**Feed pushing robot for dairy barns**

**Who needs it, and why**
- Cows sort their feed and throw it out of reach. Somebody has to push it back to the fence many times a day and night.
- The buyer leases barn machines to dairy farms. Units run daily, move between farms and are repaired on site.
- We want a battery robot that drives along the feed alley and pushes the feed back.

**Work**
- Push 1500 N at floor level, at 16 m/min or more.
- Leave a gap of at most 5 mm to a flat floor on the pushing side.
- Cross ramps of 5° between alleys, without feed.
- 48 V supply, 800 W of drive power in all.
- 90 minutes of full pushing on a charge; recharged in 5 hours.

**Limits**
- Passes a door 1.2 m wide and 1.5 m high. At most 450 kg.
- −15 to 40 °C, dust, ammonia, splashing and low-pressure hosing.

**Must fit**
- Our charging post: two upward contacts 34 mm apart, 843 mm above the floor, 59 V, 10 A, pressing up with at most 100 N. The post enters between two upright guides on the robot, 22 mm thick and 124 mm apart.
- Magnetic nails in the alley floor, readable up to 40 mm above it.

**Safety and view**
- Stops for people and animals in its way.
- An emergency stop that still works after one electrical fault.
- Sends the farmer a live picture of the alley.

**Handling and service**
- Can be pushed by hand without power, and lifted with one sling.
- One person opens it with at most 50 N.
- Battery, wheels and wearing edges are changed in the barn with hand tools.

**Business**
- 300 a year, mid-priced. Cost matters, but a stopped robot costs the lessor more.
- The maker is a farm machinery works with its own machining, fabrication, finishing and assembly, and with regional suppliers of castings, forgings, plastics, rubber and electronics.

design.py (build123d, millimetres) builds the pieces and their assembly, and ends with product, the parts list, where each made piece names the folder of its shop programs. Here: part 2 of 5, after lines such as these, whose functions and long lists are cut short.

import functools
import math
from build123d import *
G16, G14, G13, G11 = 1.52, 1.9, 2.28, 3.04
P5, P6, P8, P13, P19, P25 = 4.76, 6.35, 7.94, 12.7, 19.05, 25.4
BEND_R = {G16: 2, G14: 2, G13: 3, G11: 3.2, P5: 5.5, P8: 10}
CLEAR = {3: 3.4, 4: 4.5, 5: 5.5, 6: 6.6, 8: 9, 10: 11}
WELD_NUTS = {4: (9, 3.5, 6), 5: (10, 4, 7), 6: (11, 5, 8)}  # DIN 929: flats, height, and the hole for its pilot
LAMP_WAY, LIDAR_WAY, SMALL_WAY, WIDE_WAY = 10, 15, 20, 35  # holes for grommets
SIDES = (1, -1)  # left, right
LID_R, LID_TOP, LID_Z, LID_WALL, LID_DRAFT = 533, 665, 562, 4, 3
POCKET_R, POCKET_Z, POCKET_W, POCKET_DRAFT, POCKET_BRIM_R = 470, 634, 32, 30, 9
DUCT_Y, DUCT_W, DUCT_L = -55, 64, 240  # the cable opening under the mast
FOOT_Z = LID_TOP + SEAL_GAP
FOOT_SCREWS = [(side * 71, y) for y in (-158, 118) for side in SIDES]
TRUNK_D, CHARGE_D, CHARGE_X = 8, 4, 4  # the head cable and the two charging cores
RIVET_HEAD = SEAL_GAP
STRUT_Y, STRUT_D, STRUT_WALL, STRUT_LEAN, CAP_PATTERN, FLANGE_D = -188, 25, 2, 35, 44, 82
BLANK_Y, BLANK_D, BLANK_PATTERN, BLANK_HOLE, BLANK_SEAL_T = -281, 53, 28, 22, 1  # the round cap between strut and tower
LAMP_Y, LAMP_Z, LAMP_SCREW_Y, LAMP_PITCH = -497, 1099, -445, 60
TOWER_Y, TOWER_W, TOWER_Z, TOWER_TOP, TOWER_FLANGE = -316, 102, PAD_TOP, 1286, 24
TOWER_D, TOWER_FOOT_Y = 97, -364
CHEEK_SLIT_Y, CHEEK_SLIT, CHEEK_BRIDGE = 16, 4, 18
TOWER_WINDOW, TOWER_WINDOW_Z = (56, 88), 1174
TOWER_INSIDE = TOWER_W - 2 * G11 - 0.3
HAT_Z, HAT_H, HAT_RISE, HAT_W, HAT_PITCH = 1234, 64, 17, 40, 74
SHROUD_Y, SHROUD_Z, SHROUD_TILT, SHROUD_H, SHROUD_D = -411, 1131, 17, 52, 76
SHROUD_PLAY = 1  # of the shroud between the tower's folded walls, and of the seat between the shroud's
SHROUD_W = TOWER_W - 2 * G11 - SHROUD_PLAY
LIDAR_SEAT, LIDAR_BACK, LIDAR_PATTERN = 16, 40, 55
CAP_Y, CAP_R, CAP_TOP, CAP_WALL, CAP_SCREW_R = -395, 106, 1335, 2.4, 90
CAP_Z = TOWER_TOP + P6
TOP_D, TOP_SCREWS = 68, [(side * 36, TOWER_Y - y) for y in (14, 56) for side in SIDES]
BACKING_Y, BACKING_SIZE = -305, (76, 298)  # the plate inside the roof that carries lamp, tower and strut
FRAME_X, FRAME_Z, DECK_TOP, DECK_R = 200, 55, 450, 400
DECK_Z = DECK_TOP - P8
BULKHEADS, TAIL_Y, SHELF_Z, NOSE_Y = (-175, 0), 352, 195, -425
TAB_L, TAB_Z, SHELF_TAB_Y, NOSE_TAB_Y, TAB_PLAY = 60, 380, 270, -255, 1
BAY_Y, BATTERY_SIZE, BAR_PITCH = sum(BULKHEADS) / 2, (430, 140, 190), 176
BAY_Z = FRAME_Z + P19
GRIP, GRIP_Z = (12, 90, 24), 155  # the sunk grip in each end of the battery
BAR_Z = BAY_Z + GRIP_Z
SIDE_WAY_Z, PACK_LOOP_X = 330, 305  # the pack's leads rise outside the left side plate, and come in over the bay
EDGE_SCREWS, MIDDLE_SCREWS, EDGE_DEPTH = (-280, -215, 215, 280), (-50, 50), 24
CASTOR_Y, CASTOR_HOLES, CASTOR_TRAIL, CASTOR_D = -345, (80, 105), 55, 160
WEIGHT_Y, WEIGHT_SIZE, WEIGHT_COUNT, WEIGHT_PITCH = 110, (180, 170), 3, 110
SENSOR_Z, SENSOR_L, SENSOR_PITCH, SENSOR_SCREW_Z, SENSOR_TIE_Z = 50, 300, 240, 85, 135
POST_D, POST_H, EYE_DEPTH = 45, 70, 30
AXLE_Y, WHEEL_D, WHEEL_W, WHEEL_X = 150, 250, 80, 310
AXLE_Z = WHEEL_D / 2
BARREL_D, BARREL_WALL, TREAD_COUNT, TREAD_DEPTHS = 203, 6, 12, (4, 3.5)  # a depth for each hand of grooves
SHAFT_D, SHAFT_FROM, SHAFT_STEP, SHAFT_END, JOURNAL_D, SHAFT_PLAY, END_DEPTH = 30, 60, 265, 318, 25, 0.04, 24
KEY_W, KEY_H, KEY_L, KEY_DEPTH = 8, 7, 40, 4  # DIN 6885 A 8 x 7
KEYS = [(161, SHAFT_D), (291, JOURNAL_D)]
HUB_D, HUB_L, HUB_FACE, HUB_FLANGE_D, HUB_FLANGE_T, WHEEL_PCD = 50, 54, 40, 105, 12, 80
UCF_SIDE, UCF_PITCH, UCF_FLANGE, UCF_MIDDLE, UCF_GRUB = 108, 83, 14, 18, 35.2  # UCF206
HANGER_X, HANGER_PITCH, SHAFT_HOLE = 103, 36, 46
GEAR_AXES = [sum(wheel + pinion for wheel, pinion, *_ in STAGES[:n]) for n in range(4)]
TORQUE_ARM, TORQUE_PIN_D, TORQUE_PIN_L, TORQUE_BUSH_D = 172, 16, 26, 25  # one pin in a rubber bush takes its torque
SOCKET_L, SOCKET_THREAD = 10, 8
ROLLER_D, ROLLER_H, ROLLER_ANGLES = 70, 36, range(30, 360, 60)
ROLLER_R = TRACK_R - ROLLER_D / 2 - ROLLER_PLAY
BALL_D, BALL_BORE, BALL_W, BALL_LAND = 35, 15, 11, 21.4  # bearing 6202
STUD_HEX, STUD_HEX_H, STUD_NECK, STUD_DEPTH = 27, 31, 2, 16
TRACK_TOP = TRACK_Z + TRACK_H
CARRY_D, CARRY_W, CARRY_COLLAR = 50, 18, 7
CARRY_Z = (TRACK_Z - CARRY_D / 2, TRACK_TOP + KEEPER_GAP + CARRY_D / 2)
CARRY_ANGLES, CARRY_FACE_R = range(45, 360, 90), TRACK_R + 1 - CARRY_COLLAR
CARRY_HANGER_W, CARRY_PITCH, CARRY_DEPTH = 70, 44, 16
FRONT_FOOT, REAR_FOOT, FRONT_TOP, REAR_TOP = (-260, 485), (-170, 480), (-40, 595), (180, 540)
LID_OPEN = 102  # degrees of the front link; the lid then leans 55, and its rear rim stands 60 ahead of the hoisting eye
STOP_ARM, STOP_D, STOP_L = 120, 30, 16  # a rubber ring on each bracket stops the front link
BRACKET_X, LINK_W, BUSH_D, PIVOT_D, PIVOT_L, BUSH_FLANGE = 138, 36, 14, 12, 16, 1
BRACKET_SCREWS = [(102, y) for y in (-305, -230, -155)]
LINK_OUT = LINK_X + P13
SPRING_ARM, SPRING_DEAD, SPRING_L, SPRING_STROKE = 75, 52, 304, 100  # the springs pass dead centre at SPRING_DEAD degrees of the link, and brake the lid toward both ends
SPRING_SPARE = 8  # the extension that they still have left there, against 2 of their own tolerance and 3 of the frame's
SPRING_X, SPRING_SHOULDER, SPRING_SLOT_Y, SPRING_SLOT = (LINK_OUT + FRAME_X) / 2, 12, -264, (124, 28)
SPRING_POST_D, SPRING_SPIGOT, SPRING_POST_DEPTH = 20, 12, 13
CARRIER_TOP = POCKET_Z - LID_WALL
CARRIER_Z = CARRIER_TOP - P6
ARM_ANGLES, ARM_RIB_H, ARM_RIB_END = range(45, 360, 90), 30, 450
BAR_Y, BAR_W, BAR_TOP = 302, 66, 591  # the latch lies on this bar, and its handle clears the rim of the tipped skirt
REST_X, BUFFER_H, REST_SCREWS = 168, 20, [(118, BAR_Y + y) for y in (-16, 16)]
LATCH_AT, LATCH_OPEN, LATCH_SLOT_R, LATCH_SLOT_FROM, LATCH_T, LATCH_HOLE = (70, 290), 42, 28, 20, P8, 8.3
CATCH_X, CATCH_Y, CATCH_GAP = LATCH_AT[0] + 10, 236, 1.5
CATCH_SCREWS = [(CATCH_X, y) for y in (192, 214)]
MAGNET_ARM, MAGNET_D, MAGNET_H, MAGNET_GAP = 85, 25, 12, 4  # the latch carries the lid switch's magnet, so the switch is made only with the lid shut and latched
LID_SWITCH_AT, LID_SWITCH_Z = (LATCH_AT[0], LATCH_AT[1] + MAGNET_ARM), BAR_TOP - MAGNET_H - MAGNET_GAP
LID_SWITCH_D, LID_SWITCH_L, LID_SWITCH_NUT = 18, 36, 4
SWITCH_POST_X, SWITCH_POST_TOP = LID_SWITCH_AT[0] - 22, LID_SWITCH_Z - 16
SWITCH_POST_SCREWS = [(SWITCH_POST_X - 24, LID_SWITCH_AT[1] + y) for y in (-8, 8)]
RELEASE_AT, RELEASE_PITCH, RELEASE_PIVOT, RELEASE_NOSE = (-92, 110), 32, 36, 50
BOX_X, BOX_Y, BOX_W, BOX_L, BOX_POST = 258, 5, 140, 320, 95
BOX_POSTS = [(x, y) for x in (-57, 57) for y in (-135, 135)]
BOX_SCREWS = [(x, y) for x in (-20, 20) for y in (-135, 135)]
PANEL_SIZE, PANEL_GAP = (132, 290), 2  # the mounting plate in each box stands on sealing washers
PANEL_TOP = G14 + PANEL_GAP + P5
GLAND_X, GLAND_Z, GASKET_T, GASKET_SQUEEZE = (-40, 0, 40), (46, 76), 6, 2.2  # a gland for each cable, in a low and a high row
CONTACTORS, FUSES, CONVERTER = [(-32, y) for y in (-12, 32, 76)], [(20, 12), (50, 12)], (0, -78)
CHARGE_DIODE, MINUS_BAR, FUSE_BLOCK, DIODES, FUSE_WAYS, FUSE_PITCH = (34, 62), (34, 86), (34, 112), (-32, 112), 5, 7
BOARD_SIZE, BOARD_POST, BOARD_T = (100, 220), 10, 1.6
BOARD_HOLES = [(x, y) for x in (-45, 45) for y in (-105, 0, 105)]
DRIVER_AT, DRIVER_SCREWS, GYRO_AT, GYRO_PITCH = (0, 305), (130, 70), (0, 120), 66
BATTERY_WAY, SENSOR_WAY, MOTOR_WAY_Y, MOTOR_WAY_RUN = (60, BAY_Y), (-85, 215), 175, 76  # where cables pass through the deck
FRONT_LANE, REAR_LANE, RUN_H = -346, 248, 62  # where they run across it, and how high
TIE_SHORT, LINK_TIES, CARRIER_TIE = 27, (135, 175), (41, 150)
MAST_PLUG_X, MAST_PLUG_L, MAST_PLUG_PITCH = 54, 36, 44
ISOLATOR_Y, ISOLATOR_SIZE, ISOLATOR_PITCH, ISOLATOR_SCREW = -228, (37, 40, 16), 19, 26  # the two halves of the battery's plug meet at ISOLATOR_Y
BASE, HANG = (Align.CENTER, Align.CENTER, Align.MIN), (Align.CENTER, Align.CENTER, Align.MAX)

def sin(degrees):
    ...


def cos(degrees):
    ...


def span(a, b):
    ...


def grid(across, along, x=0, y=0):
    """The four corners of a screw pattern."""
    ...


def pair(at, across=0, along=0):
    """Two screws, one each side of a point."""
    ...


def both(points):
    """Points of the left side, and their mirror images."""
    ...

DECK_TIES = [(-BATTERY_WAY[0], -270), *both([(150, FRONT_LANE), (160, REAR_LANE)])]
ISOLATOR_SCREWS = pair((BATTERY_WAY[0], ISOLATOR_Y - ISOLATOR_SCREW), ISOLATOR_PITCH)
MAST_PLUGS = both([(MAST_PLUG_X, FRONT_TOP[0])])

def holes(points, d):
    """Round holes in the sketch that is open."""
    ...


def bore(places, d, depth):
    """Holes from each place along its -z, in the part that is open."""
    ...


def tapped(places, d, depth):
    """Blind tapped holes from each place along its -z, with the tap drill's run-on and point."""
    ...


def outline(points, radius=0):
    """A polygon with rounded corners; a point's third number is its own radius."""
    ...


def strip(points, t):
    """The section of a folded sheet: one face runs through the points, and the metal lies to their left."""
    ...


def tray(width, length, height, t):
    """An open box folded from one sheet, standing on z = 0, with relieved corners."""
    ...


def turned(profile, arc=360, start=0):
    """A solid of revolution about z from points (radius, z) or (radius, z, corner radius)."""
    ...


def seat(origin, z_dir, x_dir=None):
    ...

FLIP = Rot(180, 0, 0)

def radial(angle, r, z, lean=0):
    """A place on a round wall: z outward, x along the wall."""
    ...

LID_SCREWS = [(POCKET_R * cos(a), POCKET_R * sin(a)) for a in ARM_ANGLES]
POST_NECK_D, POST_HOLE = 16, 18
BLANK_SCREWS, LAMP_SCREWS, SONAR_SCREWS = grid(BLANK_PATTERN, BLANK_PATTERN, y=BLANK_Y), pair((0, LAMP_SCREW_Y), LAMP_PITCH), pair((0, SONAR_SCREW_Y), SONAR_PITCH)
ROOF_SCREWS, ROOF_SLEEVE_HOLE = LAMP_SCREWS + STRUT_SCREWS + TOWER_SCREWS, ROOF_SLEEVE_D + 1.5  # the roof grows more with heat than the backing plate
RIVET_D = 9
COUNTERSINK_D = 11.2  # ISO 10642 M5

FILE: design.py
def make_backing_plate():
    with BuildPart() as plate:
        with BuildSketch():
            with Locations((0, BACKING_Y)):
                RectangleRounded(*BACKING_SIZE, 10)
            holes(ROOF_SCREWS, CLEAR[6])
            holes([(0, LAMP_SCREW_Y)], LAMP_WAY)
            holes(BLANK_SCREWS, CLEAR[4])
            holes([(0, BLANK_Y)], BLANK_HOLE)
            holes([(0, TOWER_FOOT_Y)], LIDAR_WAY)
        extrude(amount=G11)
    return plate.part


def blank_disc(t):
    with BuildPart() as disc:
        with BuildSketch():
            Circle(BLANK_D / 2)
            holes(grid(BLANK_PATTERN, BLANK_PATTERN), CLEAR[4])
        extrude(amount=t)
    return disc.part


def make_roof_cap():
    """It shuts a spare opening in the roof."""
    return blank_disc(G14)


def make_roof_cap_seal():
    return blank_disc(BLANK_SEAL_T)


def make_tower():
    x = TOWER_W / 2
    with BuildPart() as tower:
        with BuildSketch():
            add(strip([(x, -TOWER_FLANGE), (x, 0), (-x, 0), (-x, -TOWER_FLANGE)], G11))
        extrude(amount=TOWER_TOP - TOWER_Z)
        with BuildSketch(Plane.XZ):
            with Locations((0, TOWER_WINDOW_Z - TOWER_Z)):  # the lidar's plug goes on through here
                RectangleRounded(*TOWER_WINDOW, 6)
            with Locations(*pair((0, HAT_Z - TOWER_Z), HAT_PITCH)):
                Circle(CLEAR[6] / 2)
        extrude(amount=G11, mode=Mode.SUBTRACT)
    return tower.part


def make_tower_foot():
    """A front wall, with the floor and two cheeks folded back from it."""
    front, rear, height = SHROUD_Y - TOWER_FOOT_Y, TOWER_Y - TOWER_FOOT_Y, SHROUD_Z - TOWER_Z
    x, knee = TOWER_W / 2, BEND_R[G11] + G11
    with BuildPart() as foot:
        with BuildSketch(Plane.YZ):
            add(strip([(front, height), (front, 0), (rear - G11, 0)], G11))
        extrude(amount=x - knee - 0.5, both=True)
        with BuildSketch(Plane.XY.offset(knee + G11)):
            add(strip([(-x, rear - TOWER_FLANGE), (-x, front), (x, front), (x, rear - TOWER_FLANGE)], G11))
        extrude(amount=height - knee - G11)
        with Locations(*[(side * (x - G11 / 2), front + knee + G11, 0) for side in SIDES]):  # the cheeks run on down to the pad
            Box(G11, rear - TOWER_FLANGE - front - knee - G11, height, align=(Align.CENTER, Align.MIN, Align.MIN))
        with BuildSketch(Plane.YZ):  # a slit parts each cheek from the front wall, but for a bridge at its foot
            with Locations((front + CHEEK_SLIT_Y, CHEEK_BRIDGE)):
                RectangleRounded(CHEEK_SLIT, height, 1.5, align=(Align.MIN, Align.MIN))
        extrude(amount=x, both=True, mode=Mode.SUBTRACT)
        fillet([e for e in foot.edges().filter_by(Axis.X) if span(tuple(e.center())[1:], (front + CHEEK_SLIT_Y + CHEEK_SLIT, height)) < 0.01], 8)
        bore([Pos(*p, G11) for p in grid(CAP_PATTERN, CAP_PATTERN)], WELD_NUTS[6][2], G11)
        bore([Pos(0, 0, G11)], LIDAR_WAY, G11)
    return foot.part


def make_tower_top():
    with BuildPart() as top:
        with BuildSketch():
            RectangleRounded(TOWER_W, TOP_D, 6, align=(Align.CENTER, Align.MAX))
            holes([(x, y - TOWER_Y) for x, y in TOP_SCREWS], 5)
        extrude(amount=P6)
    return top.part


def make_lidar_shroud():
    x = SHROUD_W / 2
    with BuildPart() as shroud:
        with BuildSketch(Plane.XY.offset(-30)):
            add(strip([(-x, SHROUD_D), (-x, 0), (x, 0), (x, SHROUD_D)], G11))
        extrude(amount=SHROUD_H + 30)
        with BuildSketch(Plane.YZ):  # the side walls reach down between the cheeks
            add(outline([(-1, 0), (12, 0), (12, -10), (SHROUD_D, -28), (SHROUD_D, SHROUD_H, 3), (-1, SHROUD_H)]))
        extrude(amount=TOWER_W, both=True, mode=Mode.INTERSECT)
        for plane, middle, reach in ((Plane.YZ.offset(-TOWER_W), LIDAR_BACK, 2 * TOWER_W), (Plane.XZ, 0, -G11)):  # half-round vents
            with BuildSketch(plane):
                with Locations((middle, 22)):
                    Circle(12)
                    Rectangle(24, 12, align=(Align.CENTER, Align.MIN), mode=Mode.INTERSECT)
            extrude(amount=reach, mode=Mode.SUBTRACT)
    return shroud.part


def make_lidar_seat():
    with BuildPart() as plate:
        with BuildSketch():
            RectangleRounded(SHROUD_W - 2 * G11 - SHROUD_PLAY, 2 * (LIDAR_BACK - G11), 4)
            holes(grid(LIDAR_PATTERN, LIDAR_PATTERN), 3)
        extrude(amount=P5)
    return plate.part


def make_strut_flange():
    with BuildPart() as flange:
        with BuildSketch():
            Circle(FLANGE_D / 2)
            holes(grid(CAP_PATTERN, CAP_PATTERN), CLEAR[6])
            holes([(0, 0)], 6)  # vents the strut
        extrude(amount=G11)
    return flange.part


STRUT_L = (STRUT_Y - TOWER_Y - HAT_RISE) / sin(STRUT_LEAN)


def make_strut():
    r = STRUT_D / 2
    with BuildPart() as strut:
        with Locations((0, 0, STRUT_L / 2)):
            Cylinder(r, STRUT_L + 2 * STRUT_D)
            Cylinder(r - STRUT_WALL, STRUT_L + 2 * STRUT_D, mode=Mode.SUBTRACT)
        split(bisect_by=Plane(origin=(0, 0, 0), z_dir=(0, sin(STRUT_LEAN), cos(STRUT_LEAN))))
        split(bisect_by=Plane(origin=(0, 0, STRUT_L), z_dir=(0, cos(STRUT_LEAN), -sin(STRUT_LEAN))))
    return strut.part


def make_strut_hat():
    x, end, rise = HAT_W / 2 + G13, TOWER_INSIDE / 2, HAT_RISE - G13
    with BuildPart() as hat:
        with BuildSketch():
            add(strip([(-end, 0), (G13 - x, 0), (G13 - x, rise), (x - G13, rise), (x - G13, 0), (end, 0)], G13))
        extrude(amount=HAT_H / 2, both=True)
        fillet([e for e in hat.edges().filter_by(Axis.Y) if abs(e.center().X) > end - 0.1], 6)
        bore([seat((side * HAT_PITCH / 2, G13, 0), (0, 1, 0)) for side in SIDES], CLEAR[6], G13)
    return hat.part


CAP_SCREWS = [(CAP_SCREW_R * cos(a), CAP_SCREW_R * sin(a)) for a in range(45, 360, 90)]


def make_cap_plate():
    with BuildPart() as plate:
        with BuildSketch():
            Circle(CAP_R - CAP_WALL - 0.6)
            holes(CAP_SCREWS, CLEAR[4])
            holes([(x, y - CAP_Y) for x, y in TOP_SCREWS], CLEAR[5])
        extrude(amount=G11)
    return plate.part


def dome(wall):
    """A spherical crown on a rounded rim."""
    height, knuckle = CAP_TOP - CAP_Z, 22
    reach, drop = CAP_R - knuckle, height - 3
    crown = (reach**2 + drop**2 - knuckle**2) / (2 * (drop - knuckle))
    turn = math.degrees(math.asin(reach / (crown - knuckle)))
    joint = (reach + (knuckle - wall) * sin(turn), 3 + (knuckle - wall) * cos(turn))
    with BuildPart() as body:
        with BuildSketch(Plane.XZ):
            with BuildLine():
                Polyline((0, height - wall), (0, 0), (CAP_R - wall, 0), (CAP_R - wall, 3))
                RadiusArc((CAP_R - wall, 3), joint, wall - knuckle)
                RadiusArc(joint, (0, height - wall), wall - crown)
            make_face()
        revolve(axis=Axis.Z)
    return body.part


@functools.cache
def cap_room():
    """The room under the cap, round four bosses with holes for threaded inserts"""
    with BuildPart() as room:
        with Locations(*[(*p, G11) for p in CAP_SCREWS]):
            Cone(4.3, 4.8, CAP_TOP - CAP_Z, align=BASE)
            Cone(2.52, 2.1, CAP_TOP - CAP_Z, align=BASE, mode=Mode.SUBTRACT)
        bosses = room.part
        add(dome(CAP_WALL), mode=Mode.REPLACE)
        add(bosses, mode=Mode.SUBTRACT)
    return room.part


def make_tower_cap():
    with BuildPart() as cap:
        add(dome(0))
        add(cap_room(), mode=Mode.SUBTRACT)
    return cap.part


# ---------------------------------------------------------------- frame

OUTER_X = FRAME_X + P19
SHELF_TOP = SHELF_Z + P25
FRONT_Y, MIDDLE_Y = BULKHEADS
SIDE_EDGE_HOLES = [seat((y, DECK_Z, P19 / 2), (0, 1, 0)) for y in EDGE_SCREWS]
MIDDLE_EDGE_HOLES = [seat((x, DECK_Z, P19 / 2), (0, 1, 0)) for x in MIDDLE_SCREWS]
HANGER_EDGE_HOLES = [seat((y, SHELF_Z - AXLE_Z, P19 / 2), (0, 1, 0)) for y, _ in pair((0, 0), HANGER_PITCH)]
SENSOR_SCREWS = pair((0, SENSOR_SCREW_Z), SENSOR_PITCH)
WEIGHT_SCREWS = pair((0, WEIGHT_Y), WEIGHT_PITCH)


def tabs(at):
    """Two tabs on the open sketch, that key a cross member into the side plates."""
    with Locations((0, at)):
        Rectangle(2 * OUTER_X - 6, TAB_L)


def make_side_plate():
    """Sketched in the robot's y and z."""
    rear = TAIL_Y + P19
    with BuildPart() as plate:
        with BuildSketch():
            add(outline([(-225, FRAME_Z), (rear, FRAME_Z), (rear, SHELF_TOP + 30), (305, DECK_Z), (-315, DECK_Z), (-335, SHELF_Z - 25)], 10))
            with Locations((BAY_Y, BAY_Z)):  # the battery slides in here
                Rectangle(BATTERY_SIZE[1] + 10, BATTERY_SIZE[2] + 10, align=(Align.CENTER, Align.MIN), mode=Mode.SUBTRACT)
            with Locations((165, 325)):  # hand hole
                RectangleRounded(200, 110, 30, mode=Mode.SUBTRACT)
            with Locations(*[(y, TAB_Z) for y in BULKHEADS]):
                Rectangle(P19 + TAB_PLAY, TAB_L + TAB_PLAY, mode=Mode.SUBTRACT)
            with Locations(*[(y, SHELF_Z + P25 / 2) for y in (SHELF_TAB_Y, NOSE_TAB_Y)]):
                Rectangle(TAB_L + TAB_PLAY, P25 + TAB_PLAY, mode=Mode.SUBTRACT)
            holes([(AXLE_Y, AXLE_Z)], SHAFT_HOLE)
            holes([(BAY_Y, SIDE_WAY_Z)], WIDE_WAY)
            holes(grid(UCF_PITCH, UCF_PITCH, AXLE_Y, AXLE_Z), 10)
            holes([(AXLE_Y + TORQUE_ARM, AXLE_Z)], TORQUE_BUSH_D)
            holes(pair((BAY_Y, BAR_Z), BAR_PITCH), 8)
            holes([SPRING_FOOT], SPRING_SPIGOT)
        extrude(amount=P19)
        tapped(SIDE_EDGE_HOLES, 10, EDGE_DEPTH)
    return plate.part


def bulkhead():
    with BuildSketch() as flat:
        with Locations((0, FRAME_Z)):
            Rectangle(2 * FRAME_X, DECK_Z - FRAME_Z, align=(Align.CENTER, Align.MIN))
        tabs(TAB_Z)
        with Locations((0, 330)):
            RectangleRounded(240, 90, 30, mode=Mode.SUBTRACT)
    return flat.sketch


def make_front_bulkhead():
    with BuildPart() as plate:
        extrude(bulkhead(), amount=P19)
    return plate.part


def make_middle_bulkhead():
    with BuildPart() as plate:
        extrude(bulkhead(), amount=P19)
        bore([Pos(*p, P19) for p in SENSOR_SCREWS], 6, P19)
        bore([Pos(0, SENSOR_TIE_Z, P19)], 5, P19)
        tapped(MIDDLE_EDGE_HOLES, 10, EDGE_DEPTH)
    return plate.part


def make_tail_plate():
    with BuildPart() as plate:
        with BuildSketch():
            with Locations((0, FRAME_Z)):
                Rectangle(2 * FRAME_X, SHELF_TOP + 14 - FRAME_Z, align=(Align.CENTER, Align.MIN))
            holes(SENSOR_SCREWS, 6)
            holes([(0, SENSOR_TIE_Z)], 5)
        extrude(amount=P19)
    return plate.part


def make_battery_floor():
    with BuildPart() as plate:
        Box(2 * FRAME_X, MIDDLE_Y - FRONT_Y - P19, P19, align=BASE)
    return plate.part


HANGER_SCREWS = both(pair((HANGER_X + P19 / 2, AXLE_Y), along=HANGER_PITCH))


def make_drive_shelf():
    with BuildPart() as plate:
        with BuildSketch():
            with Locations((0, MIDDLE_Y + P19 / 2)):
                Rectangle(2 * FRAME_X, TAIL_Y - MIDDLE_Y - P19 / 2, align=(Align.CENTER, Align.MIN))
            tabs(SHELF_TAB_Y)
            with Locations((0, AXLE_Y + GEAR_AXES[-1])):  # the motors' plugs stand up through here
                RectangleRounded(270, 64, 20, mode=Mode.SUBTRACT)
            holes(HANGER_SCREWS, CLEAR[10])
            holes(WEIGHT_SCREWS, 10)
        extrude(amount=P25)
    return plate.part


def make_castor_plate():
    with BuildPart() as plate:
        with BuildSketch():
            root = FRONT_Y - P19 / 2
            add(outline([(-FRAME_X, root), (-FRAME_X, -305), (-70, NOSE_Y, 30), (70, NOSE_Y, 30), (FRAME_X, -305), (FRAME_X, root)]))
            tabs(NOSE_TAB_Y)
            holes(grid(*CASTOR_HOLES, y=CASTOR_Y), 10)
        extrude(amount=P25)
    return plate.part


def make_counterweight():
    with BuildPart() as plate:
        with BuildSketch():
            RectangleRounded(*WEIGHT_SIZE, 12)
            holes(pair((0, 0), WEIGHT_PITCH), CLEAR[10])
        extrude(amount=P25)
    return plate.part


def make_bearing_hanger():
    with BuildPart() as plate:
        with BuildSketch():
            x, top = UCF_SIDE / 2 + 4, SHELF_Z - AXLE_Z
            add(outline([(-x, -x, 14), (x, -x, 14), (x, top), (-x, top)]))
            holes([(0, 0)], SHAFT_HOLE)
            holes(grid(UCF_PITCH, UCF_PITCH), 10)
        extrude(amount=P19)
        tapped(HANGER_EDGE_HOLES, 10, EDGE_DEPTH)
    return plate.part


def make_battery_bar():
    with BuildPart() as bar:
        with BuildSketch():
            RectangleRounded(BAR_PITCH + 28, 50, 6)
            holes(pair((0, 0), BAR_PITCH), CLEAR[8])
        extrude(amount=P5)
    return bar.part


BATTERY_PAD_T = 18  # squeezed to 16


def make_battery_pad():
    """It plugs into the battery's grip, and clamps the pack between the bars."""
    with BuildPart() as pad:
        with BuildSketch():
            RectangleRounded(GRIP[1] - 0.6, GRIP[2] - 0.6, 3)
        extrude(amount=BATTERY_PAD_T)
    return pad.part


SENSOR_Y = 22  # the bar's middle, from the face that its bracket lies on


def make_sensor_bracket():
    with BuildPart() as bracket:
        with BuildSketch(Plane.YZ):
            add(strip([(0, SENSOR_SCREW_Z + 12 - SENSOR_Z), (0, 0), (SENSOR_Y + 14, 0)], G11))
        extrude(amount=SENSOR_L / 2, both=True)
        bore([seat((x, G11, z - SENSOR_Z), (0, 1, 0)) for x, z in SENSOR_SCREWS], CLEAR[6], G11)
        bore([Pos(*p, G11) for p in pair((0, SENSOR_Y), SENSOR_L - 24)], CLEAR[5], G11)
    return bracket.part


def in_box(side, points):
    return [(side * BOX_X + x, BOX_Y + y) for x, y in points]


DECK_SCREWS = both([(FRAME_X + P19 / 2, y) for y in EDGE_SCREWS]) + [(x, MIDDLE_Y) for x in MIDDLE_SCREWS]
ROLLERS = [(ROLLER_R * cos(a), ROLLER_R * sin(a)) for a in ROLLER_ANGLES]
TRACK_HANGERS = [radial(a, CARRY_FACE_R - P19, 0) for a in CARRY_ANGLES]
CARRY_SCREWS = [tuple((hanger * Pos(x, 0, P19 / 2)).position)[:2] for hanger in TRACK_HANGERS for x, _ in pair((0, 0), CARRY_PITCH)]
DECK_TAPS = [
    (8, both(BRACKET_SCREWS + REST_SCREWS) + CATCH_SCREWS),
    (5, in_box(1, BOX_SCREWS) + in_box(-1, BOX_SCREWS) + grid(*DRIVER_SCREWS, *DRIVER_AT) + DECK_TIES + SWITCH_POST_SCREWS + pair(RELEASE_AT, RELEASE_PITCH)),
    (4, pair(GYRO_AT, GYRO_PITCH)),
    (3, ISOLATOR_SCREWS),
]
POST_SPIGOT = 36


def make_deck():
    with BuildPart() as deck:
        with BuildSketch():
            Circle(DECK_R)
            with PolarLocations(ROLLER_R, len(ROLLER_ANGLES), ROLLER_ANGLES[0]):  # each roller is set against the track in its slot
                SlotCenterToCenter(6, CLEAR[10], mode=Mode.SUBTRACT)
            holes(DECK_SCREWS, CLEAR[10])
            holes(CARRY_SCREWS, CLEAR[8])
            holes([(0, 0)], POST_SPIGOT + 0.3)
            holes([BATTERY_WAY, SENSOR_WAY], WIDE_WAY)
            with Locations((0, MOTOR_WAY_Y)):
                SlotCenterToCenter(MOTOR_WAY_RUN, WIDE_WAY, mode=Mode.SUBTRACT)
            with Locations(*both([(SPRING_X, SPRING_SLOT_Y)])):  # the gas springs swing here
                SlotOverall(*SPRING_SLOT, rotation=90, mode=Mode.SUBTRACT)
            for d, points in DECK_TAPS:
                holes(points, d)
        extrude(amount=P8)
    return deck.part


HOIST_PROFILE = [(POST_SPIGOT / 2 - 1, 1 - P8), (POST_SPIGOT / 2, 2 - P8), (POST_SPIGOT / 2, 0), (POST_D / 2, 0), (POST_D / 2, POST_H - 1), (POST_D / 2 - 1, POST_H)]


def make_hoist_post():
    with BuildPart() as post:
        add(turned([(0, HOIST_PROFILE[0][1]), *HOIST_PROFILE, (0, POST_H)]))
        tapped([Pos(0, 0, POST_H)], 16, EYE_DEPTH)
    return post.part


# ---------------------------------------------------------------- drives

SHAFT_L = SHAFT_END - SHAFT_FROM
SHAFT_R, JOURNAL_R = (SHAFT_D - SHAFT_PLAY) / 2, (JOURNAL_D - SHAFT_PLAY) / 2

SHAFT_PROFILE = [(SHAFT_R - 1, 0), (SHAFT_R, 1), (SHAFT_R, SHAFT_STEP - SHAFT_FROM - 0.5), (SHAFT_R - 0.5, SHAFT_STEP - SHAFT_FROM), (JOURNAL_R, SHAFT_STEP - SHAFT_FROM), (JOURNAL_R, SHAFT_L - 1), (JOURNAL_R - 1, SHAFT_L)]


def make_drive_shaft():
    with BuildPart() as shaft:
        add(turned([(0, 0), *SHAFT_PROFILE, (0, SHAFT_L)]))
        for z, d in KEYS:  # keyways for DIN 6885 A 8 x 7
            with BuildSketch(Plane.YZ.offset(d / 2 - KEY_DEPTH)):
                with Locations((0, z - SHAFT_FROM)):
                    SlotOverall(KEY_L, KEY_W, rotation=90)
            extrude(amount=KEY_H, mode=Mode.SUBTRACT)
        tapped([Pos(0, 0, SHAFT_L)], 10, END_DEPTH)
    return shaft.part


HUB_KEYWAY = JOURNAL_D / 2 + 3.3
PILOT_R = HUB_D / 2 - 0.1
WHEEL_SCREWS = [(WHEEL_PCD / 2 * cos(a), WHEEL_PCD / 2 * sin(a)) for a in range(45, 360, 90)]
HUB_BACK, RIM_R = HUB_FACE - HUB_FLANGE_T, HUB_FLANGE_D / 2
HUB_BORE = [(JOURNAL_D / 2 + 0.8, 0), (JOURNAL_D / 2, 0.8), (JOURNAL_D / 2, HUB_L)]
HUB_INBOARD = [(HUB_D / 2 - 1, 0), (HUB_D / 2, 1), (HUB_D / 2, HUB_BACK, 2), (RIM_R - 1, HUB_BACK), (RIM_R, HUB_BACK + 1)]
HUB_OUTBOARD = [(PILOT_R - 1, HUB_L), (PILOT_R, HUB_L - 1), (PILOT_R, HUB_FACE), (RIM_R - 1, HUB_FACE), (RIM_R, HUB_FACE - 1)]


def make_wheel_hub():
    with BuildPart() as hub:
        add(turned([*HUB_BORE[::-1], *HUB_INBOARD, *HUB_OUTBOARD[::-1]]))
        Box(HUB_KEYWAY, KEY_W, HUB_L, align=(Align.MIN, Align.CENTER, Align.MIN), mode=Mode.SUBTRACT)
        bore([Pos(*p, HUB_FACE) for p in WHEEL_SCREWS], 10, HUB_FLANGE_T)
    return hub.part


def make_end_washer():
    with BuildPart() as washer:
        Cylinder(20, P5, align=BASE)
        Hole(CLEAR[10] / 2)
    return washer.part


def make_wheel_disc():
    with BuildPart() as disc:
        with BuildSketch():
            Circle(BARREL_D / 2 - BARREL_WALL - 0.15)
            holes([(0, 0)], HUB_D + 0.1)
            holes(WHEEL_SCREWS, CLEAR[10])
        extrude(amount=P8)
    return disc.part


def make_wheel_barrel():
    with BuildPart() as barrel:
        Cylinder(BARREL_D / 2, WHEEL_W)
        Hole(BARREL_D / 2 - BARREL_WALL)
    return barrel.part


def tread_groove(hand, depth):
    """One slanting V groove across the tread."""
    r, rise, turn = WHEEL_D / 2, WHEEL_W / 2 + 6, 1.5 * 360 / TREAD_COUNT * (WHEEL_W + 12) / WHEEL_W / 2
    with BuildPart() as groove:
        for f in (-1, -0.5, 0, 0.5, 1):
            with BuildSketch(Plane.XY.offset(f * rise).rotated((0, 0, hand * f * turn))):
                add(outline([(r - depth, -2), (r + 2, -9), (r + 2, 9), (r - depth, 2)]))
        loft()
    return groove.part


@functools.cache
def make_tyre():
    r, half = WHEEL_D / 2, WHEEL_W / 2
    with BuildPart() as tyre:
        add(turned([(BARREL_D / 2, -half), (BARREL_D / 2 + 4, -half), (r, 3 - half, 8), (r, half - 3, 8), (BARREL_D / 2 + 4, half), (BARREL_D / 2, half)]))
        for hand, depth in zip(SIDES, TREAD_DEPTHS):  # the diamond tread
            groove = tread_groove(hand, depth)
            with PolarLocations(0, TREAD_COUNT, 180 / TREAD_COUNT):
                add(groove, mode=Mode.SUBTRACT)
    return tyre.part


# ---------------------------------------------------------------- skirt rollers

ROLLER_BORE, SEAT_R = 30, (BALL_D - 0.08) / 2
ROLLER_SEAT = [(SEAT_R + 0.8, 0), (SEAT_R, 0.8), (SEAT_R, BALL_W), (ROLLER_BORE / 2, BALL_W)]  # a press fit for bearing 6202


def make_skirt_roller():
    half = [*ROLLER_SEAT[::-1], (ROLLER_D / 2 - 1, 0), (ROLLER_D / 2, 1)]
    return turned(half + [(x, ROLLER_H - z) for x, z in half[::-1]])


CLIP_GROOVE_D, CLIP_GROOVE_W = 14.3, 1.1  # DIN 471 15 x 1
STUD_FOOT = -STUD_HEX_H - STUD_NECK - ROLLER_H
STUD_L, STUD_R = 4 - STUD_FOOT, (BALL_BORE - SHAFT_PLAY) / 2
STUD_PROFILE = [(STUD_R - 0.8, -STUD_L), (STUD_R, 0.8 - STUD_L), (STUD_R, -STUD_HEX_H - STUD_NECK), (10, -STUD_HEX_H - STUD_NECK), (10, -STUD_HEX_H)]


def make_roller_stud():
    """It hangs from z = 0."""
    with BuildPart() as stud:
        with BuildSketch():
            RegularPolygon(STUD_HEX / 2, 6, major_radius=False)
        extrude(amount=-STUD_HEX_H)
        add(turned([(0, -STUD_L), *STUD_PROFILE, (0, -STUD_HEX_H)]))
        with BuildSketch(Plane.XY.offset(STUD_FOOT)):  # the circlip's groove
            Circle(BALL_BORE)
            holes([(0, 0)], CLIP_GROOVE_D)
        extrude(amount=-CLIP_GROOVE_W, mode=Mode.SUBTRACT)
        tapped([Pos(0, 0, 0)], 10, STUD_DEPTH)
    return stud.part


CARRY_EDGE_HOLES = [seat((x, DECK_Z, P19 / 2), (0, 1, 0)) for x, _ in pair((0, 0), CARRY_PITCH)]


def make_track_hanger():
    """Sketched along the track and in height."""
    x, low = CARRY_HANGER_W / 2, CARRY_Z[0] - 18
    with BuildPart() as plate:
        with BuildSketch():
            add(outline([(-x / 2, low, 10), (x / 2, low, 10), (x, TRACK_TOP, 10), (x, DECK_Z), (-x, DECK_Z), (-x, TRACK_TOP, 10)]))
            holes([(0, z) for z in CARRY_Z], 10)
        extrude(amount=P19)
        tapped(CARRY_EDGE_HOLES, 8, CARRY_DEPTH)
    return plate.part


# ---------------------------------------------------------------- lid linkage


def heading(a, b):
    return math.degrees(math.atan2(b[1] - a[1], b[0] - a[0]))


def toward(a, angle, length):
    return (a[0] + length * cos(angle), a[1] + length * sin(angle))


FRONT_L, REAR_L = span(FRONT_FOOT, FRONT_TOP), span(REAR_FOOT, REAR_TOP)
LINK_LEAN = heading(FRONT_FOOT, FRONT_TOP)
SPRING_PIN = toward(FRONT_FOOT, LINK_LEAN, SPRING_ARM)
SPRING_FOOT = toward(FRONT_FOOT, LINK_LEAN + SPRING_DEAD, SPRING_ARM - SPRING_L + SPRING_SPARE)
SPRING_SHUT = span(SPRING_FOOT, SPRING_PIN)


def by_open_link(along, aside):
    """A point so far along the open front link, and so far ahead of it."""
    return toward(toward(FRONT_FOOT, LINK_LEAN + LID_OPEN, along), LINK_LEAN + LID_OPEN + 90, aside)


LINK_STOP = by_open_link(STOP_ARM, (LINK_W + STOP_D) / 2)


def link(length, *more):
    """A bar with an eye at each end; each further hole is a distance and a diameter."""
    with BuildPart() as bar:
        with BuildSketch():
            SlotCenterPoint((length / 2, 0), (length, 0), LINK_W)
            for at, d in ((0, BUSH_D), (length, BUSH_D), *more):
                holes([(at, 0)], d)
        extrude(amount=P13)
    return bar.part


def make_front_link():
    return link(FRONT_L, (SPRING_ARM, SPRING_SPIGOT), *[(at, 5) for at in LINK_TIES])


def make_rear_link():
    return link(REAR_L)


def link_bracket(side):
    """An angle on the deck: its upright leg's outer face lies on x = 0, and its foot points to the middle."""
    front, rear, low = BRACKET_SCREWS[0][1] - 20, BRACKET_SCREWS[-1][1] + 15, FRONT_FOOT[1] + 20 - DECK_TOP
    ear = [(y, z - DECK_TOP, 10) for y, z in (by_open_link(STOP_ARM + STOP_D / 2 + 2, LINK_W / 2 + aside) for aside in (-2, STOP_D + 2))]
    high = ear[0][1] + 5
    with BuildPart() as bracket:
        with BuildSketch(Plane.XZ):
            add(strip([(-54, 0), (0, 0), (0, high)], P8))
        extrude(amount=60 - front)
        with BuildSketch(Plane.YZ):  # its ear reaches forward over the cables
            add(outline([(front, 0), (rear, 0), (rear, low, 10), (FRONT_FOOT[0] + 10, low, 10), *ear, (front, RUN_H + 4, 10)]))
        extrude(amount=-60, mode=Mode.INTERSECT)
        bore([seat((0, y, z - DECK_TOP), (1, 0, 0)) for y, z in (FRONT_FOOT, REAR_FOOT, LINK_STOP)], 10, P8)
        bore([Pos(x - BRACKET_X, y, P8) for x, y in BRACKET_SCREWS], CLEAR[8], P8)
        if side < 0:
            mirror(about=Plane.YZ, mode=Mode.REPLACE)
    return bracket.part


def make_left_link_bracket():
    return link_bracket(1)


def make_right_link_bracket():
    return link_bracket(-1)


SPRING_POST_L, SPIGOT_R = SPRING_X - LINK_OUT - SPRING_SHOULDER / 2, SPRING_SPIGOT / 2 - 0.1
SPRING_POST_PROFILE = [(SPIGOT_R - 0.5, -8), (SPIGOT_R, -7.5), (SPIGOT_R, 0), (SPRING_POST_D / 2, 0), (SPRING_POST_D / 2, SPRING_POST_L - 1), (SPRING_POST_D / 2 - 1, SPRING_POST_L)]


def make_spring_post():
    with BuildPart() as post:
        add(turned([(0, SPRING_POST_PROFILE[0][1]), *SPRING_POST_PROFILE, (0, SPRING_POST_L)]))
        tapped([Pos(0, 0, SPRING_POST_L)], 6, SPRING_POST_DEPTH)
    return post.part


BAR_UNDER = BAR_TOP - P6


def z_post(height, foot, top, width, t=P5):
    """A Z of plate: the web's back lies on x = 0, the foot points to -x and the top to +x."""
    with BuildPart() as post:
        with BuildSketch(Plane.XZ):
            add(strip([(-foot, 0), (0, 0), (0, height - t), (top, height - t)], t))
        extrude(amount=width / 2, both=True)
    return post.part


REST_WEB_X, REST_H = 146, BAR_UNDER - BUFFER_H - DECK_TOP


def make_rest_post():
    with BuildPart() as post:
        add(z_post(REST_H, 42, 40, 60))
        bore([Pos(x - REST_WEB_X, y - BAR_Y, P5) for x, y in REST_SCREWS], CLEAR[8], P5)
        bore([Pos(REST_X - REST_WEB_X, 0, REST_H)], CLEAR[8], P5)
    return post.part


def make_catch_post():
    with BuildPart() as post:
        add(z_post(BAR_TOP + LATCH_T + CATCH_GAP + P5 - DECK_TOP, 56, 24, 36))
        bore([Pos(y - CATCH_Y, CATCH_X - x, P5) for x, y in CATCH_SCREWS], CLEAR[8], P5)
    return post.part


def make_switch_post():
    height = SWITCH_POST_TOP - DECK_TOP
    with BuildPart() as post:
        add(z_post(height, 34, 38, 32, G11))
        bore([Pos(x - SWITCH_POST_X, y - LID_SWITCH_AT[1], G11) for x, y in SWITCH_POST_SCREWS], CLEAR[5], G11)
        bore([Pos(LID_SWITCH_AT[0] - SWITCH_POST_X, 0, height)], LID_SWITCH_D + 0.5, G11)
    return post.part


def make_carrier_plate():
    with BuildPart() as plate:
        with BuildSketch():
            with Locations((0, -12)):
                Rectangle(2 * BRACKET_X + 24, 376)
            tip = POCKET_R + 22
            for angle in ARM_ANGLES[:2]:  # tapered arms to the lid's four screws
                add(outline([(-tip, -20, 16), (0, -64), (tip, -20, 16), (tip, 20, 16), (0, 64), (-tip, 20, 16)]), rotation=angle)
            with Locations((0, DUCT_Y)):
                SlotOverall(DUCT_L, DUCT_W, rotation=90, mode=Mode.SUBTRACT)
            holes(FOOT_SCREWS, 12.3)
            holes(LID_SCREWS, 6)
            holes(both([CARRIER_TIE]), 5)
            holes([p for at in MAST_PLUGS for p in pair(at, along=MAST_PLUG_PITCH)], 4)
        extrude(amount=P6)
    return plate.part


def make_carrier_rib():
    """It runs from a cheek out under one arm; sketched in radius and height."""
    root = BRACKET_X / cos(ARM_ANGLES[0]) + P6 / 2 + 0.1
    with BuildPart() as rib:
        with BuildSketch():
            add(outline([(root, 0), (root, -ARM_RIB_H), (root + 40, -ARM_RIB_H, 40), (ARM_RIB_END, -8, 4), (ARM_RIB_END, 0)]))
        extrude(amount=P6 / 2, both=True)
    return rib.part


def make_carrier_cheek():
    """Sketched in the robot's y and z."""
    with BuildPart() as cheek:
        with BuildSketch():
            add(outline([
                (-195, CARRIER_Z), (-195, CARRIER_Z - 20, 5), (FRONT_TOP[0], FRONT_TOP[1] - 26), (REAR_TOP[0], REAR_TOP[1] - 26, 20), (BAR_Y + BAR_W / 2, BAR_UNDER - 22, 5),
                (BAR_Y + BAR_W / 2, BAR_UNDER), (230, BAR_UNDER, 10), (172, CARRIER_Z),
            ]))
            holes([FRONT_TOP, REAR_TOP], 10)
        extrude(amount=P8)
    return cheek.part


LATCH_STOP = toward(LATCH_AT, LATCH_SLOT_FROM, LATCH_SLOT_R)


def make_carrier_bar():
    with BuildPart() as bar:
        with BuildSketch():
            with Locations((0, BAR_Y)):
                RectangleRounded(2 * REST_X + 40, BAR_W, 8)
            holes([LATCH_AT], LATCH_HOLE)
            holes([LATCH_STOP], 5)
        extrude(amount=P6)
    return bar.part


POST_SHOULDER, POST_TOP = LID_TOP - LID_WALL - CARRIER_TOP, FOOT_Z - CARRIER_TOP
MAST_POST_PROFILE = [(5.5, 0.5 - P6), (6, 1 - P6), (6, 0), (14, 0), (14, POST_SHOULDER), (POST_NECK_D / 2, POST_SHOULDER), (POST_NECK_D / 2, POST_TOP - 0.5), (POST_NECK_D / 2 - 0.5, POST_TOP)]
MAST_POST_DEPTH = 18


def make_mast_post():
    with BuildPart() as post:
        add(turned([(0, MAST_POST_PROFILE[0][1]), *MAST_POST_PROFILE, (0, POST_TOP)]))
        tapped([Pos(0, 0, POST_TOP)], 8, MAST_POST_DEPTH)
    return post.part


def make_latch_lever():
    """Its nose turns in under the catch; its handle lies under the lid's rear rim."""
    with BuildPart() as lever:
        with BuildSketch():
            add(outline([(-8, -46), (8, -46), (13, -10), (42, 0), (36, 29), (12, 46), (9, 200), (-9, 200), (-14, -6)], 6))
            holes([(0, 0)], LATCH_HOLE)
            holes([(0, MAGNET_ARM)], 4)
            with BuildLine() as path:
                CenterArc((0, 0), LATCH_SLOT_R, LATCH_SLOT_FROM + 0.6, LATCH_OPEN - 1.2)
            SlotArc(path.edge(), 9.2, mode=Mode.SUBTRACT)  # round the head of the stop screw
        extrude(amount=LATCH_T)
    return lever.part


# ---------------------------------------------------------------- electrical boxes

BOX_H = PANEL_TOP + BOX_POST - GASKET_T + GASKET_SQUEEZE
GLAND_D, GLAND_THREAD = 16, 9
GLAND_SEATS = [seat((x, end * BOX_L / 2, z), (0, end, 0)) for end in SIDES for x in GLAND_X for z in GLAND_Z]


def make_electrical_box():
    """The left one holds the switchgear and the right one the controller; each is wired on the bench and comes off the deck by four screws."""
    with BuildPart() as box:
        add(tray(BOX_W, BOX_L, BOX_H, G14))
        bore(GLAND_SEATS, GLAND_D + 0.4, G14)
        bore([Pos(*p, G14) for p in BOX_SCREWS], CLEAR[5], G14)
    return box.part


SWITCHGEAR_SCREWS = [p for at in CONTACTORS for p in pair(at, 52)] + [p for at in FUSES for p in pair(at, along=66)] + pair(CONVERTER, 84) + [p for at in (CHARGE_DIODE, MINUS_BAR, FUSE_BLOCK, DIODES) for p in pair(at, 48)]


def make_mounting_plate():
    """One pattern of tapped holes serves both boxes."""
    with BuildPart() as plate:
        with BuildSketch():
            RectangleRounded(*PANEL_SIZE, 5)
            for points, d in ((BOX_SCREWS, CLEAR[5]), (BOX_POSTS, 5), (SWITCHGEAR_SCREWS, 4), (BOARD_HOLES, 3)):
                holes(points, d)
        extrude(amount=P5)
    return plate.part


def tray_corners(width, length, t):
    return [Pos(x * (width / 2 - t), y * (length / 2 - t), t) * Rot(0, 0, 90 * n) for n, (x, y) in enumerate(((-1, -1), (1, -1), (1, 1), (-1, 1)))]


def corner_seal(height, t):
    """A bead of seam sealer that shuts a folded corner of a tray from inside."""
    with BuildPart() as bead:
        with BuildSketch():
            add(outline([(0, 0), (9, 0), (0, 9)]))
        extrude(amount=height - t)
        fillet(bead.faces().sort_by(Axis.Z)[0].edges().sort_by(SortBy.LENGTH)[:2], BEND_R[t])
    return bead.part


def make_box_cover():
    with BuildPart() as cover:
        add(tray(BOX_W + 10, BOX_L + 10, 16, G14))
        bore([Pos(*p, G14) for p in BOX_POSTS], CLEAR[5], G14)
    return cover.part


GASKET_OUTER, GASKET_INNER = (BOX_W + 2, BOX_L + 2, 1.5), (BOX_W - 14, BOX_L - 14, 2)


def make_box_gasket():
    with BuildPart() as gasket:
        with BuildSketch():
            RectangleRounded(*GASKET_OUTER)
            RectangleRounded(*GASKET_INNER, mode=Mode.SUBTRACT)
        extrude(amount=GASKET_T)
    return gasket.part


def make_controller_board():
    with BuildPart() as board:
        with BuildSketch():
            Rectangle(*BOARD_SIZE)
            holes(BOARD_HOLES, 3.2)
        extrude(amount=BOARD_T)
    return board.part


# ---------------------------------------------------------------- standard parts


def hexagon(flats, height, z=0):
    """A hexagonal prism in the part that is open."""
    extrude(Pos(0, 0, z) * Face(Wire.make_polygon([(flats / math.sqrt(3) * cos(a), flats / math.sqrt(3) * sin(a)) for a in range(0, 360, 60)])), amount=height)


def socket(flats, top, depth):
    extrude(Pos(0, 0, top) * Face(Wire.make_polygon([(flats / math.sqrt(3) * cos(a), flats / math.sqrt(3) * sin(a)) for a in range(0, 360, 60)])), amount=-depth, mode=Mode.SUBTRACT)


def shank(d, length):
    tip = min(0.12 * d, 0.6)
    return [(0, -length), (d / 2 - tip, -length), (d / 2, tip - length)]


@functools.cache
def cap_screw(d, length):
    """ISO 4762"""
    head, key = {3: (5.5, 2.5), 4: (7, 3), 5: (8.5, 4), 6: (10, 5), 8: (13, 6), 10: (16, 8)}[d]
    with BuildPart() as screw:
        add(turned([*shank(d, length), (d / 2, 0), (head / 2, 0), (head / 2, 0.9 * d), (head / 2 - 0.09 * d, d), (0, d)]))
        socket(key, d, 0.55 * d)
    return screw.part


@functools.cache
def button_screw(d, length):
    """ISO 7380"""
    head, key = {4: (7.6, 2.5), 5: (9.5, 3), 6: (10.5, 4), 8: (14, 5)}[d]
    top = 0.55 * d
    with BuildPart() as screw:
        with BuildSketch(Plane.XZ):
            with BuildLine():
                Polyline((0.2 * head, top), (0, top), *shank(d, length), (d / 2, 0), (head / 2, 0), (head / 2, 0.15 * top))
                RadiusArc((head / 2, 0.15 * top), (0.2 * head, top), -0.55 * head)
            make_face()
        revolve(axis=Axis.Z)
        socket(key, top, 0.6 * top)
    return screw.part


@functools.cache
def flanged_screw(length):
    """ISO 7380-2 M8"""
    with BuildPart() as screw:
        add(button_screw(8, length))
        add(turned([(4, 0), (8.9, 0), (8.9, 1.1), (4, 1.5)]))
    return screw.part


def make_contact_screw():
    """ISO 10642 M5 x 35"""
    with BuildPart() as screw:
        add(turned([*shank(5, 35), (2.5, -3.1), (COUNTERSINK_D / 2, 0), (0, 0)]))
        socket(3, 0, 2.2)
    return screw.part


def make_grub_screw():
    """ISO 4026 M6 x 6"""
    with BuildPart() as screw:
        add(turned([*shank(6, 6), (3, 0), (0, 0)]))
        socket(3, 0, 3)
    return screw.part


@functools.cache
def shoulder_screw(d, length, thread, thread_l, head, head_h, key):
    """ISO 7379; z = 0 is the shoulder's end."""
    with BuildPart() as screw:
        add(turned([*shank(thread, thread_l), (thread / 2, 0), (d / 2 - 0.02, 0), (d / 2 - 0.02, length), (head / 2, length), (head / 2, length + head_h - 0.8), (head / 2 - 0.8, length + head_h), (0, length + head_h)]))
        socket(key, length + head_h, 0.6 * head_h)
    return screw.part


@functools.cache
def nut(d, flats, height, collar=0):
    """ISO 4032 and 4035; with a collar, ISO 10511."""
    with BuildPart() as body:
        hexagon(flats, height)
        add(turned([(0, 0), (flats / 2, 0), (0.6 * flats, 0.06 * flats), (0.6 * flats, height - 0.06 * flats), (flats / 2, height), (0, height)]), mode=Mode.INTERSECT)
        if collar:
            with Locations((0, 0, height)):
                Cone(0.47 * flats, 0.4 * flats, collar, align=BASE)
        Hole(d / 2)
    return body.part


def lock_nut(d):
    return nut(d, *{4: (7, 3.2, 1.8), 5: (8, 4.7, 1.5), 6: (10, 5.2, 1.8), 8: (13, 6.8, 2.4)}[d])


@functools.cache
def weld_nut(d):
    flats, height, hole = WELD_NUTS[d]
    with BuildPart() as body:
        hexagon(flats, height)
        Cylinder(hole / 2 - 0.05, 0.6, align=HANG)
        Hole(d / 2)
    return body.part


@functools.cache
def ring(inner, outer, height):
    with BuildPart() as body:
        Cylinder(outer / 2, height, align=BASE)
        Hole(inner / 2)
    return body.part


WASHERS = {6: (6.4, 12, 1.6), 8: (8.4, 16, 1.6), 10: (10.5, 20, 2)}


def washer(d):
    """ISO 7089"""
    return ring(*WASHERS[d])


def make_insert():
    return turned([(2, -6), (2.5, -6), (2.5, 0), (2, 0)])


@functools.cache
def standoff(d, flats, height, stud=0):
    """A hexagon spacer, tapped at the top; its foot has a stud, or is tapped too."""
    with BuildPart() as post:
        hexagon(flats, height)
        bore([Pos(0, 0, height)], d, min(2.4 * d, height - 2))
        if stud:
            Cylinder(d / 2, stud, align=HANG)
        else:
            bore([FLIP], d, 2.4 * d)
    return post.part


def make_key():
    with BuildPart() as key:
        with BuildSketch():
            SlotOverall(KEY_L, KEY_W)
        extrude(amount=KEY_H)
    return key.part


def make_circlip():
    """DIN 471 15 x 1"""
    with BuildPart() as clip:
        with BuildSketch():
            with Locations((0, 0.5)):
                Circle(CLIP_GROOVE_D / 2 + 1.7)
            with Locations(*pair((0, -CLIP_GROOVE_D / 2 - 1.2), 5.4)):
                Circle(2)
            holes([(0, 0)], CLIP_GROOVE_D)
            holes(pair((0, -CLIP_GROOVE_D / 2 - 1.3), 5.6), 1.7)
            Rectangle(1.8, 20, align=(Align.CENTER, Align.MAX), mode=Mode.SUBTRACT)
        extrude(amount=1)
    return clip.part


def make_pivot_bush():
    """Flanged composite bush 12 x 14 x 7; the flange stands on z = 0."""
    r = (BUSH_D + 0.04) / 2
    return turned([(PIVOT_D / 2, -6), (r - 0.3, -6), (r, -5.5), (r, 0), (10, 0), (10, BUSH_FLANGE), (PIVOT_D / 2, BUSH_FLANGE)])


def make_rivet_nut():
    r = RIVET_D / 2
    return turned([(3, -16.5), (r - 0.4, -16.5), (r, -16.1), (r, 0), (6.5, 0), (6.5, RIVET_HEAD), (3.6, RIVET_HEAD), (3.6, -10), (3, -10)])


@functools.cache
def grommet(hole, grip, inside, run=0):
    """Its flange stands on z = 0 and its lip snaps through the wall below; with a run it is oval."""
    with BuildPart() as body:
        for d, z, height, mode in ((hole + 6, 0, 2, Mode.ADD), (hole, -grip, grip, Mode.ADD), (hole + 1.6, -grip - 2, 2, Mode.ADD), (inside, -grip - 2, grip + 4, Mode.SUBTRACT)):
            with BuildSketch(Plane.XY.offset(z)):
                SlotCenterToCenter(run, d) if run else Circle(d / 2)
            extrude(amount=height, mode=mode)
    return body.part


CHARGE_LEADS = [(side * CHARGE_X, 0, CHARGE_D) for side in SIDES]


def sealing_grommet(hole, grip, leads):
    """It is slit to each of its openings, and the tight hole closes it on the leads; the slits are left out"""
    r = hole / 2 + 0.7
    with BuildPart() as body:
        add(turned([(0, -grip - 2), (r + 0.6, -grip - 2), (r + 0.6, -grip), (r, -grip), (r, 0), (r + 2.5, 0), (r + 2.5, 2), (0, 2)]))
        for x, y, d in leads:
            bore([Pos(x, y, 2)], d, grip + 4)
    return body.part


@functools.cache
def cable_tie(height):
    """A strap on a screw-in post; it is drawn at one size, and is pulled tight on its cables"""
    with BuildPart() as tie:
        add(turned([*shank(5, 6), (2.5, 0), (3, 0), (3, height - 12.5), (0, height - 12.5)]))
        hexagon(10, 4)
        with BuildSketch(Plane.YZ):
            with Locations((0, height)):
                Circle(13.5)
                Circle(12, mode=Mode.SUBTRACT)
        extrude(amount=3.5, both=True)
    return tie.part


LUG_L, LUG_T = 18, 0.8


def make_ring_terminal():
    """Its barrel points along +x."""
    with BuildPart() as lug:
        with BuildSketch():
            Circle(4.75)
            Rectangle(11, 4, align=(Align.MIN, Align.CENTER))
            holes([(0, 0)], 5.3)
        extrude(amount=LUG_T)
        with Locations(Pos(LUG_L, 0, 2.5) * Rot(0, 90, 0)):
            Cylinder(2.6, 10, align=HANG)
    return lug.part


def make_mast_plug():
    """Plug and socket, drawn mated as one piece in their holder"""
    drop = CARRIER_Z - FRONT_TOP[1]
    with BuildPart() as plug:
        add(flanged_case((20, 24, drop), (20, MAST_PLUG_PITCH + 12), pair((0, 0), along=MAST_PLUG_PITCH), 4))
        with Locations(Pos(0, 0, drop) * Rot(0, 90, 0)):
            Cylinder(11, MAST_PLUG_L)
    return plug.part


def make_isolator():
    """One half of the battery's plug. Both are alike; they meet at y = 0, and the overlap of their noses is left out"""
    w, length, h = ISOLATOR_SIZE
    with BuildPart() as half:
        Box(w, length, h, align=(Align.CENTER, Align.MAX, Align.MIN))
        fillet(half.edges().filter_by(Axis.Y), 2)
        with Locations(*pair((0, -length / 2), w)):  # finger ribs
            with GridLocations(0, 5, 1, 4):
                Box(2, 2, h, align=BASE, mode=Mode.SUBTRACT)
        bore([Pos(*p, h) for p in pair((0, -ISOLATOR_SCREW), ISOLATOR_PITCH)], CLEAR[3], h)
    return half.part


@functools.cache
def round_plug(thread, d, length):
    """A keyed plug; its coupling nut goes over the socket, whose face lies on z = 0."""
    nut_top, tail = 0.4 * length - SOCKET_THREAD, length - SOCKET_THREAD
    return turned([
        (0, 0), (thread / 2, 0), (thread / 2, -SOCKET_THREAD), (d / 2, -SOCKET_THREAD), (d / 2, nut_top), (0.42 * d, nut_top), (0.42 * d, nut_top + 1),
        (d / 2, nut_top + 1), (d / 2, 0.6 * tail), (0.3 * d, tail), (0, tail),
    ])


LIDAR_PLUG_Y, LIDAR_PLUG_DROP = 15, 30


def make_lidar_plug():
    """M12, angled; its lead leaves along -y."""
    with BuildPart() as plug:
        add(turned([(0, 0), (6, 0), (6, -6), (7.5, -6), (7.5, 5), (6.5, 5), (6.5, LIDAR_PLUG_Y + 6.5, 3), (0, LIDAR_PLUG_Y + 6.5)]))
        with Locations(Pos(0, 0, LIDAR_PLUG_Y) * Rot(90, 0, 0)):
            Cone(6, 4, LIDAR_PLUG_DROP, align=BASE)
    return plug.part


def make_torque_bush():
    """Its flange stands on z = 0."""
    r, bore_r = TORQUE_BUSH_D / 2 + 0.2, TORQUE_PIN_D / 2 - 0.1
    return turned([(bore_r, -P19), (r - 1, -P19), (r, 1 - P19), (r, 0), (r + 3, 0), (r + 3, 3), (bore_r, 3)])


def make_eye_bolt():
    """DIN 580 M16"""
    with BuildPart() as eye:
        add(turned([*shank(16, 27), (8, 0), (17.5, 0), (17.5, 5), (10, 12), (0, 12)]))
        with Locations(Pos(0, 0, 31) * Rot(90, 0, 0)):
            Torus(24.5, 6.4)
    return eye.part


def make_buffer():
    with BuildPart() as buffer:
        add(turned([*shank(8, 20), (4, 0), (15, 0), (15, BUFFER_H, 4), (0, BUFFER_H)]))
    return buffer.part


def make_gland():
    """M16 x 1.5. Its rubber closes round one cable of 4.5 to 10, and is drawn shut"""
    with BuildPart() as gland:
        add(turned([(0, -GLAND_THREAD), (GLAND_D / 2, -GLAND_THREAD), (GLAND_D / 2, 0), (9.2, 0), (9.2, 22, 3), (0, 22)]))
        hexagon(19, 4)
        hexagon(19, 10, 6)
        bore([Pos(0, 0, 10)], 10, 10 + GLAND_THREAD)
        bore([Pos(0, 0, 22)], 10, 3)
    return gland.part


def make_vent_plug():
    """M16 x 1.5, with a membrane under its cap."""
    with BuildPart() as plug:
        add(turned([(5, -GLAND_THREAD), (GLAND_D / 2, -GLAND_THREAD), (GLAND_D / 2, 0), (9.2, 0), (9.2, 8, 2), (0, 8), (0, 2), (5, 2)]))
        hexagon(19, 2, 2)
    return plug.part


# ---------------------------------------------------------------- bought units


def make_bearing_housing():
    """UCF206, with the insert's outer ring."""
    with BuildPart() as housing:
        with BuildSketch():
            RectangleRounded(UCF_SIDE, UCF_SIDE, (UCF_SIDE - UCF_PITCH) / 2)
            holes(grid(UCF_PITCH, UCF_PITCH), 12)
        extrude(amount=UCF_FLANGE)
        fillet(housing.faces().sort_by(Axis.Z)[-1].outer_wire().edges(), 1.5)
        with Locations((0, 0, UCF_FLANGE)):
            Cone(39.5, 36.8, 17, align=BASE)
        with Locations(Pos(0, 0, 23) * Rot(90, 0, 0)):  # grease nipple
            Cylinder(3.5, 44, align=BASE)
            Cylinder(2.2, 48, align=BASE)
        add(turned([(0, 0), (34, 0), (34, UCF_MIDDLE - 9.5), (19.9, UCF_MIDDLE - 9.5), (19.9, UCF_MIDDLE + 9.5), (29.5, UCF_MIDDLE + 9.5), (29.5, 31), (0, 31)]), mode=Mode.SUBTRACT)
    return housing.part


UCF_RIM = 39.7
GRUBS = [radial(a, SHAFT_R + 6, UCF_GRUB) for a in (-150, -30)]


def make_bearing_ring():
    with BuildPart() as inner:
        add(turned([(SHAFT_D / 2, 2.1), (UCF_RIM / 2, 2.1, 0.6), (UCF_RIM / 2, 40.2, 0.6), (SHAFT_D / 2, 40.2)]))
        bore(GRUBS, 6, 8)
    return inner.part


def make_track_wheel_stud():
    """With the inner ring of its wheel's bearing; z = 0 is the shoulder."""
    top = CARRY_COLLAR + CARRY_W - 1
    with BuildPart() as stud:
        add(turned([*shank(10, 16), (5, top - 2.8), (7, top - 2.8), (7, top), (0, top)]))
        hexagon(17, CARRY_COLLAR - 0.2)
    return stud.part


def make_track_wheel():
    r, low, top = CARRY_D / 2, CARRY_COLLAR, CARRY_COLLAR + CARRY_W
    return turned([(5.05, low), (r, low, 1), (r, top, 1), (9, top), (9, top - 4), (5.05, top - 4)])


def make_castor_top():
    with BuildPart() as plate:
        with BuildSketch():
            RectangleRounded(110, 140, 10)
            holes(grid(*CASTOR_HOLES), 11)
        extrude(amount=-4)
        add(turned([(0, -4), (31, -4), (39.5, -10.3), (7, -10.3), (7, -22.2), (10.6, -22.2), (7.2, -25.8), (0, -25.8)]))  # upper race and king pin
    return plate.part


CASTOR_AXLE = Pos(0, CASTOR_TRAIL, CASTOR_D / 2 - SHELF_Z) * Rot(0, 90, 0)
